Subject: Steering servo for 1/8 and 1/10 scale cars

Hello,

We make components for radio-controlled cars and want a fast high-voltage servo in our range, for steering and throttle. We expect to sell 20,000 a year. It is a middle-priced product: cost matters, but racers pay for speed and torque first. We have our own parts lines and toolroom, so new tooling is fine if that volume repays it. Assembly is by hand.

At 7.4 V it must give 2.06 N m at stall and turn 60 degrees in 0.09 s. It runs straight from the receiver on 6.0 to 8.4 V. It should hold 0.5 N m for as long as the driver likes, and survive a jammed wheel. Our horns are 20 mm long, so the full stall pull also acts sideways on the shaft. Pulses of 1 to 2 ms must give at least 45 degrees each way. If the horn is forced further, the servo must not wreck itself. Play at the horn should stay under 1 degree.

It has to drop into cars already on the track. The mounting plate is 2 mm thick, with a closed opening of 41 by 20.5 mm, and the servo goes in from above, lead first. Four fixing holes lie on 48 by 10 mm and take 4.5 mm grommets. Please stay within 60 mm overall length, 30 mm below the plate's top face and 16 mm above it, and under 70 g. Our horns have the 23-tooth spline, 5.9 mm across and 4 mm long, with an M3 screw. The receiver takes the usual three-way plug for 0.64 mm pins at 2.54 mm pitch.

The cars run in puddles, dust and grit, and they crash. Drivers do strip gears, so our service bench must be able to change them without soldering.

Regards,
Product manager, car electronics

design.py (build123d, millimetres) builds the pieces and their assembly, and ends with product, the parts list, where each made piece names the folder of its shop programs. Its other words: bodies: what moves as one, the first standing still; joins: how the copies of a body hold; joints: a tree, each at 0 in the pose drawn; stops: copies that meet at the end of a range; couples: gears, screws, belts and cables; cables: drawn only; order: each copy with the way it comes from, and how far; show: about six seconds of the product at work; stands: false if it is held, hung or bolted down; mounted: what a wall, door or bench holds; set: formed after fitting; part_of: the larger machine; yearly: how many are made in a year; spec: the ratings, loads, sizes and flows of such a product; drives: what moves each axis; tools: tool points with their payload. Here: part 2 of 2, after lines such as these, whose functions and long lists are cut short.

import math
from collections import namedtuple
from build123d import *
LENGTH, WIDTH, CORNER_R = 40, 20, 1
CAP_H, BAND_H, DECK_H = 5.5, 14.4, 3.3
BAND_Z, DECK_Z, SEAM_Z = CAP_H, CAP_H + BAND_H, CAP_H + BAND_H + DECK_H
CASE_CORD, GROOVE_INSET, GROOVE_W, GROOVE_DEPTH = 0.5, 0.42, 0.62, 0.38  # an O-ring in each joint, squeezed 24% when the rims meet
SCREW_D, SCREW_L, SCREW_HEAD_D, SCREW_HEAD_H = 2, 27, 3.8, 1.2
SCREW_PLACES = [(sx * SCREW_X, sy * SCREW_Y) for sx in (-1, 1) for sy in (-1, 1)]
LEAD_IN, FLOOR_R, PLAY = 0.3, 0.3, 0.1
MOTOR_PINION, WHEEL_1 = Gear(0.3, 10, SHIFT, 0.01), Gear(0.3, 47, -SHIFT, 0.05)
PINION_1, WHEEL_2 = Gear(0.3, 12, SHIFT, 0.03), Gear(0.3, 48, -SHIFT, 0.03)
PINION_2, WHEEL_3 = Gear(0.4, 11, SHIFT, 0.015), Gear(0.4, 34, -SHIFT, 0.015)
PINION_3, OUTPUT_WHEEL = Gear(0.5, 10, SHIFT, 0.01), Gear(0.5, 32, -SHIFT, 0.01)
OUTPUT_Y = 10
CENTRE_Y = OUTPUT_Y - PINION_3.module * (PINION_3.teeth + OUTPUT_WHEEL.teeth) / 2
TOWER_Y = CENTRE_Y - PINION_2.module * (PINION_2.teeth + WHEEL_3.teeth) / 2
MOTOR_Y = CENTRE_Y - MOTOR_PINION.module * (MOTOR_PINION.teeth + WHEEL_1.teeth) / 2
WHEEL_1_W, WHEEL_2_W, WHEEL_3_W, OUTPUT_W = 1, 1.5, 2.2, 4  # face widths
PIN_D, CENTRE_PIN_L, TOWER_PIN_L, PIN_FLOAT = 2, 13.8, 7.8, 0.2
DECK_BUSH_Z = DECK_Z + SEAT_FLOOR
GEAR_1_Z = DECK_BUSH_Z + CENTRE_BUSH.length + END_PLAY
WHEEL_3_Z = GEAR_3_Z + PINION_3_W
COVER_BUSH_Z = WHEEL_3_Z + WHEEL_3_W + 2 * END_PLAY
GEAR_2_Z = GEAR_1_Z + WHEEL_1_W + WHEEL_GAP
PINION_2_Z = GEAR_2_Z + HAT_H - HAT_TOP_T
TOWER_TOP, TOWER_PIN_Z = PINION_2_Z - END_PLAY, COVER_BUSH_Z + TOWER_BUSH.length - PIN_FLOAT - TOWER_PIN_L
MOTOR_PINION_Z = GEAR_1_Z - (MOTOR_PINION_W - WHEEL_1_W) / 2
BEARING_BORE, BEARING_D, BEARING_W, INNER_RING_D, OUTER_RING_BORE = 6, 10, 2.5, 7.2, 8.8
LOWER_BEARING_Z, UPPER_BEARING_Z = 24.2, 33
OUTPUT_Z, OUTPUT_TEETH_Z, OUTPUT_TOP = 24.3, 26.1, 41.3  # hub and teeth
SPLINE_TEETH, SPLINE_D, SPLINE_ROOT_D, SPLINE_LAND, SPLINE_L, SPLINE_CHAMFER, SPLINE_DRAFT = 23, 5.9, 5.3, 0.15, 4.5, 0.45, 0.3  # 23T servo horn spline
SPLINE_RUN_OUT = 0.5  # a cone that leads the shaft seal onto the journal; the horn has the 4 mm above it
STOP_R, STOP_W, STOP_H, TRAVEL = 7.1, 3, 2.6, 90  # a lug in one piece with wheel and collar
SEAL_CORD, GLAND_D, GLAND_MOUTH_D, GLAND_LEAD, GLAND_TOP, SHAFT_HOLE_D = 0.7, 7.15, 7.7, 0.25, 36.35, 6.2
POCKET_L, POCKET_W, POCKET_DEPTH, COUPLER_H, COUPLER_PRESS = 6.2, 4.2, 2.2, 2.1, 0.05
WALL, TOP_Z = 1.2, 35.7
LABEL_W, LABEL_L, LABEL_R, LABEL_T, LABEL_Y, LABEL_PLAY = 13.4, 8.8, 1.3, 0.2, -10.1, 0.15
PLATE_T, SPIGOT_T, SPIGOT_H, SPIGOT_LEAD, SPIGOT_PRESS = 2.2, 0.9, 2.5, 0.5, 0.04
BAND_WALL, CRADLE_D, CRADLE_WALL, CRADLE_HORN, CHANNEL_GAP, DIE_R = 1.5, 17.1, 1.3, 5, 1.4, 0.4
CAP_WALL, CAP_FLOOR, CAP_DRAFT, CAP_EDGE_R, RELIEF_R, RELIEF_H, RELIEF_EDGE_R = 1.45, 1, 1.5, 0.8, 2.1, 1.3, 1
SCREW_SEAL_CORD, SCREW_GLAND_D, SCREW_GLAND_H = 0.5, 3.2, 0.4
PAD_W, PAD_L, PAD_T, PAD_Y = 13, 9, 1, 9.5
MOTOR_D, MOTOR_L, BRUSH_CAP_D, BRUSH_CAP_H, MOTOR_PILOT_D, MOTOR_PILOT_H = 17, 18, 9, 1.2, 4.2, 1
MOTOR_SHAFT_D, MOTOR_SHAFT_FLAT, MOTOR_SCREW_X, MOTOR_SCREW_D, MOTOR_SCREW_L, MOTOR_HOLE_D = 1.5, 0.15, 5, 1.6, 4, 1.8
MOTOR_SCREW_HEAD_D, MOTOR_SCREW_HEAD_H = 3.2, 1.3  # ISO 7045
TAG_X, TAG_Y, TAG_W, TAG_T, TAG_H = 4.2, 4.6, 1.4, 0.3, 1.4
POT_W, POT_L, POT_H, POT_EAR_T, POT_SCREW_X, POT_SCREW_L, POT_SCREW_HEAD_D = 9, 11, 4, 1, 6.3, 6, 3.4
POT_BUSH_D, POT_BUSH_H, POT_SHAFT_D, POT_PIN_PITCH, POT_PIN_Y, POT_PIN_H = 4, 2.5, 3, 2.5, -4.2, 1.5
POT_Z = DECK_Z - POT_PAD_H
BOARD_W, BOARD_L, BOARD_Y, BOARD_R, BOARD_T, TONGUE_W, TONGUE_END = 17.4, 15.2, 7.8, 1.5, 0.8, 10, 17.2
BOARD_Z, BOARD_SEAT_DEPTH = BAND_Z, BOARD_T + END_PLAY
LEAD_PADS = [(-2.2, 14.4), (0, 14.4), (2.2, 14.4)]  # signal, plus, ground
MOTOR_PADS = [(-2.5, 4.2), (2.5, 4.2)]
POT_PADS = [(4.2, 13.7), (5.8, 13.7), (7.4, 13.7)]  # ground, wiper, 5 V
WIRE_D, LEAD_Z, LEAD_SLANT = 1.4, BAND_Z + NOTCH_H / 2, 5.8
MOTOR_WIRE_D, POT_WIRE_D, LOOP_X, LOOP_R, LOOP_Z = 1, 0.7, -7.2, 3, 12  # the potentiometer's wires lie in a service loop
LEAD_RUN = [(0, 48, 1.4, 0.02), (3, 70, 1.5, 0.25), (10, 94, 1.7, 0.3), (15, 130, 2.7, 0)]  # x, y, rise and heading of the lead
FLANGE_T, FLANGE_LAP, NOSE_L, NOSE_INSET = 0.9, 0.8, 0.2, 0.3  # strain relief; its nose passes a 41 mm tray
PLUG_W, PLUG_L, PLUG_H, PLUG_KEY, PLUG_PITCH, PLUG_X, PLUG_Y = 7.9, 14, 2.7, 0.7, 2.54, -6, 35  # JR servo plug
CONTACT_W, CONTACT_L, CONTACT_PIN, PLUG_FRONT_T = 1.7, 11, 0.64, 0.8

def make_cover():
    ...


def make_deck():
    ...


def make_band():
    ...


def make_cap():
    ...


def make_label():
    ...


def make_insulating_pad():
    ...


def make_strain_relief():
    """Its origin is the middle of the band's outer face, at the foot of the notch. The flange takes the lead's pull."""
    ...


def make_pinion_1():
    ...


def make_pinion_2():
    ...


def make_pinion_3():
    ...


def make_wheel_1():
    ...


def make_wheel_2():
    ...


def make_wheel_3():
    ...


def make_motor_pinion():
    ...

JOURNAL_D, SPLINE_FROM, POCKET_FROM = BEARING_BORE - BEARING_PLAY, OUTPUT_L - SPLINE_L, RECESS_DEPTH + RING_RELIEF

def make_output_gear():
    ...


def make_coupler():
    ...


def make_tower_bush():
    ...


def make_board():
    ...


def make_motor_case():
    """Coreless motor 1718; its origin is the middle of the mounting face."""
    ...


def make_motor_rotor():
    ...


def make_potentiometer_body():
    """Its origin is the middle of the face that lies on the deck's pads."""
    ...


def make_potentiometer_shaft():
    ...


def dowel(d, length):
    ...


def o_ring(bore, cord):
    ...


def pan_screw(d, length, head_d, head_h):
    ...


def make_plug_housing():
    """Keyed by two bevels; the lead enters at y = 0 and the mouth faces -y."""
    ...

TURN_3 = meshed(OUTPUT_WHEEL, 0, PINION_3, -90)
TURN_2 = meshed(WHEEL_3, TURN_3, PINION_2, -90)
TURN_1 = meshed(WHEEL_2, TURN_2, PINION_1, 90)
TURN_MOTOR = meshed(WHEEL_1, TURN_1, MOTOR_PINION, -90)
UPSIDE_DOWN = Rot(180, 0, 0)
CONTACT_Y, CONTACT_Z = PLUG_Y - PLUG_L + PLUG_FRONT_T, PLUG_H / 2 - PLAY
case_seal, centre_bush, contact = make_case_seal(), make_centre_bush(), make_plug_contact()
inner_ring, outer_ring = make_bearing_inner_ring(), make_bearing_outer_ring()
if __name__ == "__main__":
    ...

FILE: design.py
    case_screw, screw_seal = pan_screw(SCREW_D, SCREW_L, SCREW_HEAD_D, SCREW_HEAD_H), o_ring(SCREW_D, SCREW_SEAL_CORD)
    motor_screw = pan_screw(MOTOR_SCREW_D, MOTOR_SCREW_L, MOTOR_SCREW_HEAD_D, MOTOR_SCREW_HEAD_H)
    pot_screw = pan_screw(SCREW_D, POT_SCREW_L, POT_SCREW_HEAD_D, SCREW_HEAD_H)
    assembly = Compound(children=[
        Location() * make_deck(),  # Deck-1
        Location() * make_cover(),  # Cover-1
        Location((0, LABEL_Y, TOP_Z - LABEL_T)) * make_label(),  # Label-1
        Location((0, 0, BAND_Z)) * make_band(),  # Band-1
        Location() * make_cap(),  # Cap-1
        *[Location((0, 0, z)) * case_seal for z in (SEAM_Z - GROOVE_DEPTH / 2, DECK_Z + GROOVE_DEPTH / 2, CAP_H - GROOVE_DEPTH / 2)],  # Case seal
        *[Location((x, y, RELIEF_H)) * UPSIDE_DOWN * case_screw for x, y in SCREW_PLACES],  # Case screw
        *[Location((x, y, RELIEF_H + SCREW_GLAND_H / 2)) * screw_seal for x, y in SCREW_PLACES],  # Screw seal
        Location((0, MOTOR_Y, DECK_Z)) * make_motor_case(),  # Motor case-1
        Location((0, MOTOR_Y, DECK_Z), TURN_MOTOR) * make_motor_rotor(),  # Motor rotor-1
        Location((0, MOTOR_Y, MOTOR_PINION_Z), TURN_MOTOR) * make_motor_pinion(),  # Motor pinion-1
        *[Location((side * MOTOR_SCREW_X, MOTOR_Y, DECK_Z + PLATE_T)) * motor_screw for side in (-1, 1)],  # Motor screw
        Location((0, CENTRE_Y, GEAR_1_Z), TURN_1) * make_wheel_1(),  # First wheel-1
        Location((0, CENTRE_Y, GEAR_1_Z), TURN_1) * make_pinion_1(),  # First pinion-1
        Location((0, TOWER_Y, GEAR_2_Z), TURN_2) * make_wheel_2(),  # Second wheel-1
        Location((0, TOWER_Y, PINION_2_Z), TURN_2) * make_pinion_2(),  # Second pinion-1
        Location((0, CENTRE_Y, WHEEL_3_Z + WHEEL_3_W), TURN_3) * UPSIDE_DOWN * make_wheel_3(),  # Third wheel-1
        Location((0, CENTRE_Y, WHEEL_3_Z + WHEEL_3_W), TURN_3) * UPSIDE_DOWN * make_pinion_3(),  # Third pinion-1
        Location((0, OUTPUT_Y, OUTPUT_Z)) * make_output_gear(),  # Output gear-1
        Location((0, OUTPUT_Y, OUTPUT_Z + POCKET_FROM + POCKET_DEPTH - COUPLER_H)) * make_coupler(),  # Coupler-1
        Location((0, CENTRE_Y, DECK_BUSH_Z)) * dowel(PIN_D, CENTRE_PIN_L),  # Centre pin-1
        Location((0, TOWER_Y, TOWER_PIN_Z)) * dowel(PIN_D, TOWER_PIN_L),  # Tower pin-1
        *[Location((0, CENTRE_Y, z)) * centre_bush for z in (DECK_BUSH_Z, COVER_BUSH_Z)],  # Centre bush
        Location((0, TOWER_Y, COVER_BUSH_Z)) * make_tower_bush(),  # Tower bush-1
        *[Location((0, OUTPUT_Y, z)) * inner_ring for z in (LOWER_BEARING_Z, UPPER_BEARING_Z)],  # Bearing inner ring
        *[Location((0, OUTPUT_Y, z)) * outer_ring for z in (LOWER_BEARING_Z, UPPER_BEARING_Z)],  # Bearing outer ring
        Location((0, OUTPUT_Y, GLAND_TOP - SEAL_CORD / 2)) * o_ring((JOURNAL_D + GLAND_D) / 2 - SEAL_CORD, SEAL_CORD),  # Shaft seal-1
        Location((0, OUTPUT_Y, POT_Z)) * make_potentiometer_body(),  # Potentiometer body-1
        Location((0, OUTPUT_Y, POT_Z)) * make_potentiometer_shaft(),  # Potentiometer shaft-1
        *[Location((side * POT_SCREW_X, OUTPUT_Y, POT_Z - POT_EAR_T)) * UPSIDE_DOWN * pot_screw for side in (-1, 1)],  # Potentiometer screw
        Location((0, 0, BOARD_Z)) * make_board(),  # Board-1
        Location((0, PAD_Y, CAP_FLOOR)) * make_insulating_pad(),  # Insulating pad-1
        Location((0, LENGTH / 2, BAND_Z)) * make_strain_relief(),  # Strain relief-1
        Location((PLUG_X, PLUG_Y, 0)) * make_plug_housing(),  # Plug housing-1
        *[Location((PLUG_X + k * PLUG_PITCH, CONTACT_Y, CONTACT_Z)) * contact for k in (-1, 0, 1)],  # Plug contact
    ])

# Rails: VBAT, 6.0 to 7.4 V (8.4 V at most) and 5.2 A at stall, from the receiver by the red and brown wires of the 22 AWG lead to J1;
#   +5V, 10 mA, from the regulator U2, for the controller U1 and the potentiometer.
# Motor: H-bridge Q1 to Q4 (35 A) under the gate driver U3, by two 24 AWG wires from M1. Each leg has one input and its own dead time, so no command shorts it;
#   both low sides on brake the motor. Potentiometer: three 30 AWG wires to RV1, its wiper to U1's converter.
# Protection: U1's comparators end each pulse at 5.3 A in the shunts R1 and R2. After half a second of stall U1 cuts back to the rated 1.3 A,
#   and it stops the drive while the thermistor RT1, at the motor's cradle, is over 80 C.
# Command: 1 to 2 ms pulses of 3 to 5 V by the orange wire to U1's comparator. There is no holding brake, fuse or stop button: pulling the plug stops the drive.
UP, DOWN, AWAY, TOWARD, RIGHT, LEFT = [0, 0, 1], [0, 0, -1], [0, 1, 0], [0, -1, 0], [1, 0, 0], [-1, 0, 0]


def wire(d, colour, *points):
    return {"d": d, "finish": f"{colour} plastic", "through": [["case", list(at), way] for at, way in points]}


def lead_wire(k, colour):
    """One core of the flat lead, k pitches right of its middle: from the board out through the strain relief, and back under itself to the plug"""
    x, floor, plug_x = k * WIRE_D, WIRE_D / 2, PLUG_X + k * PLUG_PITCH
    out = [((x + dx, y, LEAD_Z + dz), [slope, 1, 0]) for dx, y, dz, slope in LEAD_RUN]
    (fold_x, fold_y, fold_z), _ = out[-1]
    back = [((x + dx - LEAD_SLANT, y + fold_z - floor, floor), [-slope, -1, 0]) for dx, y, dz, slope in LEAD_RUN[-2:0:-1]]
    return wire(WIRE_D, colour, ((*LEAD_PADS[k + 1], BOARD_Z + BOARD_T), [-k / 3, 1, 0.8]), ((x, LENGTH / 2 - BAND_WALL - FLANGE_T + LEAD_IN, LEAD_Z), AWAY), ((x, LENGTH / 2 + NOSE_L, LEAD_Z), AWAY),
                *out, ((fold_x, fold_y + (fold_z - floor) / 2, (fold_z + floor) / 2), DOWN), ((fold_x, fold_y, floor), TOWARD), *back,
                ((PLUG_X + x, PLUG_Y + 12, CONTACT_Z), TOWARD), ((plug_x, PLUG_Y, CONTACT_Z), TOWARD), ((plug_x, CONTACT_Y + CONTACT_L, CONTACT_Z), TOWARD))


def heading(start, end):
    """The level way from one place to another."""
    return list(Vector(end[0] - start[0], end[1] - start[1]).normalized())


def motor_wire(k, colour):
    """From a tag of the motor, under the board and up into its hole."""
    tag, (x, y) = ((2 * k - 1) * TAG_X, MOTOR_Y + TAG_Y + TAG_T / 2), MOTOR_PADS[k]
    z, way, bend = DECK_Z - MOTOR_L + BRUSH_CAP_H - TAG_H + MOTOR_WIRE_D / 2, heading(tag, (x, y)), 3 * MOTOR_WIRE_D
    return wire(MOTOR_WIRE_D, colour, ((*tag, z), way), ((x - bend * way[0], y - bend * way[1], z), way), ((x, y, z + bend), UP), ((x, y, BOARD_Z), UP))


def pot_wire(k, colour):
    """From a pin of the potentiometer once round the room and down into the board: 30 mm or more, so that it is soldered with the board lying beside the case."""
    pin_x, pin_y, pin_z = (k - 1) * POT_PIN_PITCH, OUTPUT_Y + POT_PIN_Y - TAG_T / 2, POT_Z - POT_H - POT_PIN_H + POT_WIRE_D / 2
    (x, y), z, turn_r = POT_PADS[k], LOOP_Z + k * (POT_WIRE_D + PLAY), (pin_x - LOOP_X) / 2
    return wire(POT_WIRE_D, colour, ((pin_x, pin_y, pin_z), TOWARD), ((pin_x - turn_r, pin_y - turn_r, z), LEFT), ((LOOP_X, pin_y, z), AWAY), ((LOOP_X, y - LOOP_R, z), AWAY),
                ((LOOP_X + LOOP_R, y, z), RIGHT), ((x - LOOP_R, y, z), RIGHT), ((x, y, z - LOOP_R), DOWN), ((x, y, BOARD_Z + BOARD_T), DOWN))


def put(*copies, way=UP, travel=30):
    return {"put": list(copies), "from": way, "travel": travel}


def copies(name, count):
    return [f"{name}-{k + 1}" for k in range(count)]


def hinge(name, body, y, **more):
    return {"name": name, "type": "hinge", "on": "case", "moves": body, "at": [0, y, OUTPUT_TEETH_Z], "axis": UP, **more}


def forming_screw(length):
    return {"bought": f"thread-forming screw for plastics {SCREW_D} x {length}, low pan head, cross recess", "material": "steel", "finish": "blackened steel",
            "threads": [{"male": True, "d": SCREW_D, "pitch": -0.6, "from": [0, 0, 0], "to": [0, 0, -length]}]}


NYLON, ACETAL, STEEL, BRASS, RUBBER, FOAM = "PA6-GF30", "acetal (POM)", "case-hardening steel 16MnCr5", "brass C360", "rubber NBR", "foam"
BLACK = "#2c2c2f plastic"
MOTOR = "coreless DC motor 1718, 7.4 V, 21000 rpm, stall 18 mN m at 5.4 A"
POTENTIOMETER = "servo potentiometer 5k linear, 220 degrees, flatted shaft"
BEARING = "ball bearing MR106, 6 x 10 x 2.5"
PLUG = "heavy-duty JR servo plug, 3 gold-plated crimp sockets at 2.54, 3.5 A, 6 A peak"
VOLTS, MOTOR_OHMS, STALL_NM, SPEED, WORKING_TRAVEL, EXTENDED_TRAVEL, HORN_R = 7.4, 1.37, 2.06, 667, 50, 65, 20

product = {
    "name": "High-voltage digital RC servo",
    "yearly": 20000,
    "pieces": {
        "Cover": {"folder": "cover", "material": NYLON, "finish": BLACK},
        "Deck": {"folder": "deck", "material": NYLON, "finish": BLACK},
        "Cap": {"folder": "cap", "material": NYLON, "finish": BLACK},
        "Band": {"folder": "band", "material": "aluminium 6063-T6", "finish": "anodised aluminium"},
        "Label": {"folder": "label", "material": "PET", "finish": "#161618 plastic"},
        "Insulating pad": {"folder": "insulating_pad", "material": FOAM, "finish": "grey foam"},
        "Strain relief": {"folder": "strain_relief", "material": RUBBER, "finish": "black rubber"},
        "Motor pinion": {"folder": "motor_pinion", "material": BRASS, "finish": "brass"},
        "First wheel": {"folder": "first_wheel", "material": STEEL, "finish": "steel"},
        "First pinion": {"folder": "first_pinion", "material": STEEL, "finish": "steel", "set": True},
        "Second wheel": {"folder": "second_wheel", "material": STEEL, "finish": "steel"},
        "Second pinion": {"folder": "second_pinion", "material": STEEL, "finish": "steel", "set": True},
        "Third wheel": {"folder": "third_wheel", "material": STEEL, "finish": "steel"},
        "Third pinion": {"folder": "third_pinion", "material": STEEL, "finish": "steel", "set": True},
        "Output gear": {"folder": "output_gear", "material": STEEL, "finish": "steel"},
        "Coupler": {"folder": "coupler", "material": ACETAL, "finish": "white plastic"},
        "Centre bush": {"folder": "centre_bush", "material": BRASS, "finish": "brass"},
        "Tower bush": {"folder": "tower_bush", "material": BRASS, "finish": "brass"},
        "Board": {"folder": "board", "material": "FR4", "finish": "green plastic"},
        "Motor case": {"bought": MOTOR, "material": "steel", "finish": "zinc steel", "grams": 17.5,
                       "threads": [{"male": False, "d": MOTOR_SCREW_D, "pitch": 0.35, "from": [side * MOTOR_SCREW_X, 0, 0], "to": [side * MOTOR_SCREW_X, 0, -MOTOR_SCREW_L]} for side in (-1, 1)]},
        "Motor rotor": {"bought": MOTOR, "material": "steel", "finish": "steel", "grams": 0.3},  # the shaft alone; the winding is weighed with the case
        "Potentiometer body": {"bought": POTENTIOMETER, "material": "PBT-GF30", "finish": "black plastic", "grams": 1.2},
        "Potentiometer shaft": {"bought": POTENTIOMETER, "material": "brass", "finish": "brass", "grams": 0.6},
        "Bearing inner ring": {"bought": BEARING, "material": "bearing steel 100Cr6", "finish": "steel", "grams": 0.3},
        "Bearing outer ring": {"bought": BEARING, "material": "bearing steel 100Cr6", "finish": "steel", "grams": 0.3},
        "Centre pin": {"bought": f"hardened and ground needle roller DIN 5402-3 {PIN_D} x {CENTRE_PIN_L}", "material": "bearing steel 100Cr6", "finish": "steel"},
        "Tower pin": {"bought": f"hardened and ground needle roller DIN 5402-3 {PIN_D} x {TOWER_PIN_L}", "material": "bearing steel 100Cr6", "finish": "steel"},
        "Case screw": forming_screw(SCREW_L),
        "Potentiometer screw": forming_screw(POT_SCREW_L),
        "Motor screw": {"bought": f"ISO7045 M{MOTOR_SCREW_D}x{MOTOR_SCREW_L}"},  # fitted with thread-locking compound
        "Shaft seal": {"bought": f"ORING {BEARING_BORE}x{SEAL_CORD}"},
        "Case seal": {"bought": f"nitrile O-ring 34 x {CASE_CORD}, 50 Shore A", "material": RUBBER, "finish": "black rubber"},
        "Screw seal": {"bought": f"ORING {SCREW_D}x{SCREW_SEAL_CORD}"},
        "Plug housing": {"bought": PLUG, "material": "PA6", "finish": "black plastic", "grams": 0.3},
        "Plug contact": {"bought": PLUG, "material": "phosphor bronze", "finish": "brass", "grams": 0.1},
    },
    "bodies": {
        "case": ["Deck-1"],
        "output": ["Output gear-1", "Coupler-1", "Bearing outer ring-1", "Bearing inner ring-2", "Potentiometer shaft-1"],
        "gear 3": ["Third wheel-1", "Third pinion-1"],
        "gear 2": ["Second wheel-1", "Second pinion-1"],
        "gear 1": ["First wheel-1", "First pinion-1"],
        "rotor": ["Motor rotor-1", "Motor pinion-1"],
    },
    "joins": [
        ["Deck-1", "Centre bush-1", "overmould"], ["Cover-1", "Centre bush-2", "overmould"], ["Cover-1", "Tower bush-1", "overmould"],
        ["First pinion-1", "First wheel-1", "stake"], ["Second pinion-1", "Second wheel-1", "stake"], ["Third pinion-1", "Third wheel-1", "stake"],
        ["Motor pinion-1", "Motor rotor-1", "press"], ["Tower pin-1", "Deck-1", "press"], ["Cover-1", "Deck-1", "press"],
        ["Coupler-1", "Output gear-1", "press"], ["Potentiometer shaft-1", "Coupler-1", "press"],
        ["Bearing outer ring-1", "Output gear-1", "press"], ["Bearing outer ring-2", "Cover-1", "press"],
        ["Label-1", "Cover-1", "glue"], ["Insulating pad-1", "Cap-1", "glue"],
    ],
    # The output's range is that between its stops; commands reach 65 each way
    "joints": [hinge("output", "output", OUTPUT_Y, range=[-TRAVEL, TRAVEL]), hinge("gear 3", "gear 3", CENTRE_Y), hinge("gear 2", "gear 2", TOWER_Y),
               hinge("gear 1", "gear 1", CENTRE_Y), hinge("rotor", "rotor", MOTOR_Y)],
    "stops": [{"joint": "output", "at": end, "between": ["Output gear-1", "Cover-1"]} for end in (-TRAVEL, TRAVEL)],
    "couples": [
        {"follows": "gear 3", "drive": "output", "ratio": -OUTPUT_WHEEL.teeth / PINION_3.teeth, "between": ["Third pinion-1", "Output gear-1"]},
        {"follows": "gear 2", "drive": "gear 3", "ratio": -WHEEL_3.teeth / PINION_2.teeth, "between": ["Second pinion-1", "Third wheel-1"]},
        {"follows": "gear 1", "drive": "gear 2", "ratio": -WHEEL_2.teeth / PINION_1.teeth, "between": ["First pinion-1", "Second wheel-1"]},
        {"follows": "rotor", "drive": "gear 1", "ratio": -WHEEL_1.teeth / MOTOR_PINION.teeth, "between": ["Motor pinion-1", "First wheel-1"]},
    ],
    # Lead and bridge leave the motor 5.2 A and 17.3 mN m; x 186 x 0.64 (four meshes and three plain pins at a friction of 0.17) gives the stall torque,
    # and a quarter of it is borne for good; 21000 rpm / 186, less the drag of the train, gives the speed
    "drives": [{"joint": "output", "by": ["Motor case-1", "Motor rotor-1"], "rated": 0.5, "peak": STALL_NM, "speed": SPEED, "brake": False}],
    # The payload is the stall pull of 21 kg cm, which acts across the shaft on the user's 20 mm horn
    "tools": [{"on": "Output gear-1", "at": [0, OUTPUT_Y, OUTPUT_TOP], "payload_kg": 10.5}],
    "stands": False,  # at work it is screwed down by its tabs
    "mounted": ["Cover-1"],
    "part_of": "radio-controlled car",  # which holds it and supplies its current
    "cables": [lead_wire(-1, "#f08a30"), lead_wire(0, "#d8201c"), lead_wire(1, "#4a2c24"), motor_wire(0, "red"), motor_wire(1, "black"),
               pot_wire(0, "black"), pot_wire(1, "white"), pot_wire(2, "red")],
    "order": [
        put("Deck-1"), put("Centre bush-1"), put("Case seal-1"), put("Case seal-2", way=DOWN),
        {"group": "motor", "steps": [put("Motor case-1", "Motor rotor-1"), put("Motor pinion-1")]}, put("@motor", way=DOWN), put(*copies("Motor screw", 2)),
        put("Potentiometer body-1", "Potentiometer shaft-1", way=DOWN), put(*copies("Potentiometer screw", 2), way=DOWN),  # it comes with its wires
        # Every gear drops straight onto its pin or post; teeth and pins are greased
        put("Centre pin-1", "Tower pin-1"),
        {"group": "gear 1", "steps": [put("First wheel-1"), put("First pinion-1")]}, put("@gear 1"),
        {"group": "gear 2", "steps": [put("Second wheel-1"), put("Second pinion-1")]}, put("@gear 2"),
        {"group": "output gear", "steps": [put("Output gear-1"), put("Coupler-1", way=DOWN), put("Bearing inner ring-1", "Bearing outer ring-1", way=DOWN)]}, put("@output gear"),
        {"group": "gear 3", "steps": [put("Third wheel-1"), put("Third pinion-1", way=DOWN)]}, put("@gear 3"),
        # Seal and bearing are seated in the open cover. The shaft guides it down, and the spigot holds it, so the gearbox can be turned over; all the rest then drops in
        {"group": "cover", "steps": [put("Cover-1"), put("Centre bush-2", "Tower bush-1", way=DOWN), put("Shaft seal-1", way=DOWN), put("Bearing inner ring-2", "Bearing outer ring-2", way=DOWN)]},
        put("@cover"), put("Band-1", way=DOWN),
        # The relief is slid over the lead's cut end, and all wires are soldered to the board beside the case; once it lies in its seat, the motor's tags are soldered
        put("Board-1", "Strain relief-1", way=DOWN),
        {"group": "cap", "steps": [put("Cap-1"), put("Insulating pad-1"), put("Case seal-3")]}, put("@cap", way=DOWN),
        *[{"group": f"sealed screw {k}", "steps": [put(f"Case screw-{k}"), put(f"Screw seal-{k}")]} for k in range(1, 5)],
        *[put(f"@sealed screw {k}", way=DOWN, travel=40) for k in range(1, 5)],
        put("Label-1"), put("Plug housing-1", *copies("Plug contact", 3), way=AWAY),
    ],
    "show": [{"move": {"output": WORKING_TRAVEL}, "seconds": 1}, {"move": {"output": -WORKING_TRAVEL}, "seconds": 1.4}, {"move": {"output": EXTENDED_TRAVEL}, "seconds": 1.4},
             {"move": {"output": -EXTENDED_TRAVEL}, "seconds": 1.6}, {"move": {"output": 0}, "seconds": 1}],
    # The watts are those of half a second's stall; at rated torque it takes 10, of which the motor loses 2
    "spec": {"grams": 62, "volts": VOLTS, "watts": 38, "mates": [["Output gear-1", "M3"]],
             "loads": [{"joint": "output", "newton_metres": STALL_NM},
                       {"on": "Output gear-1", "newtons": 1000 * STALL_NM / HORN_R, "way": [1, 0, 0], "at": [0, OUTPUT_Y, OUTPUT_TOP - (SPLINE_L - SPLINE_RUN_OUT) / 2]}]},
}
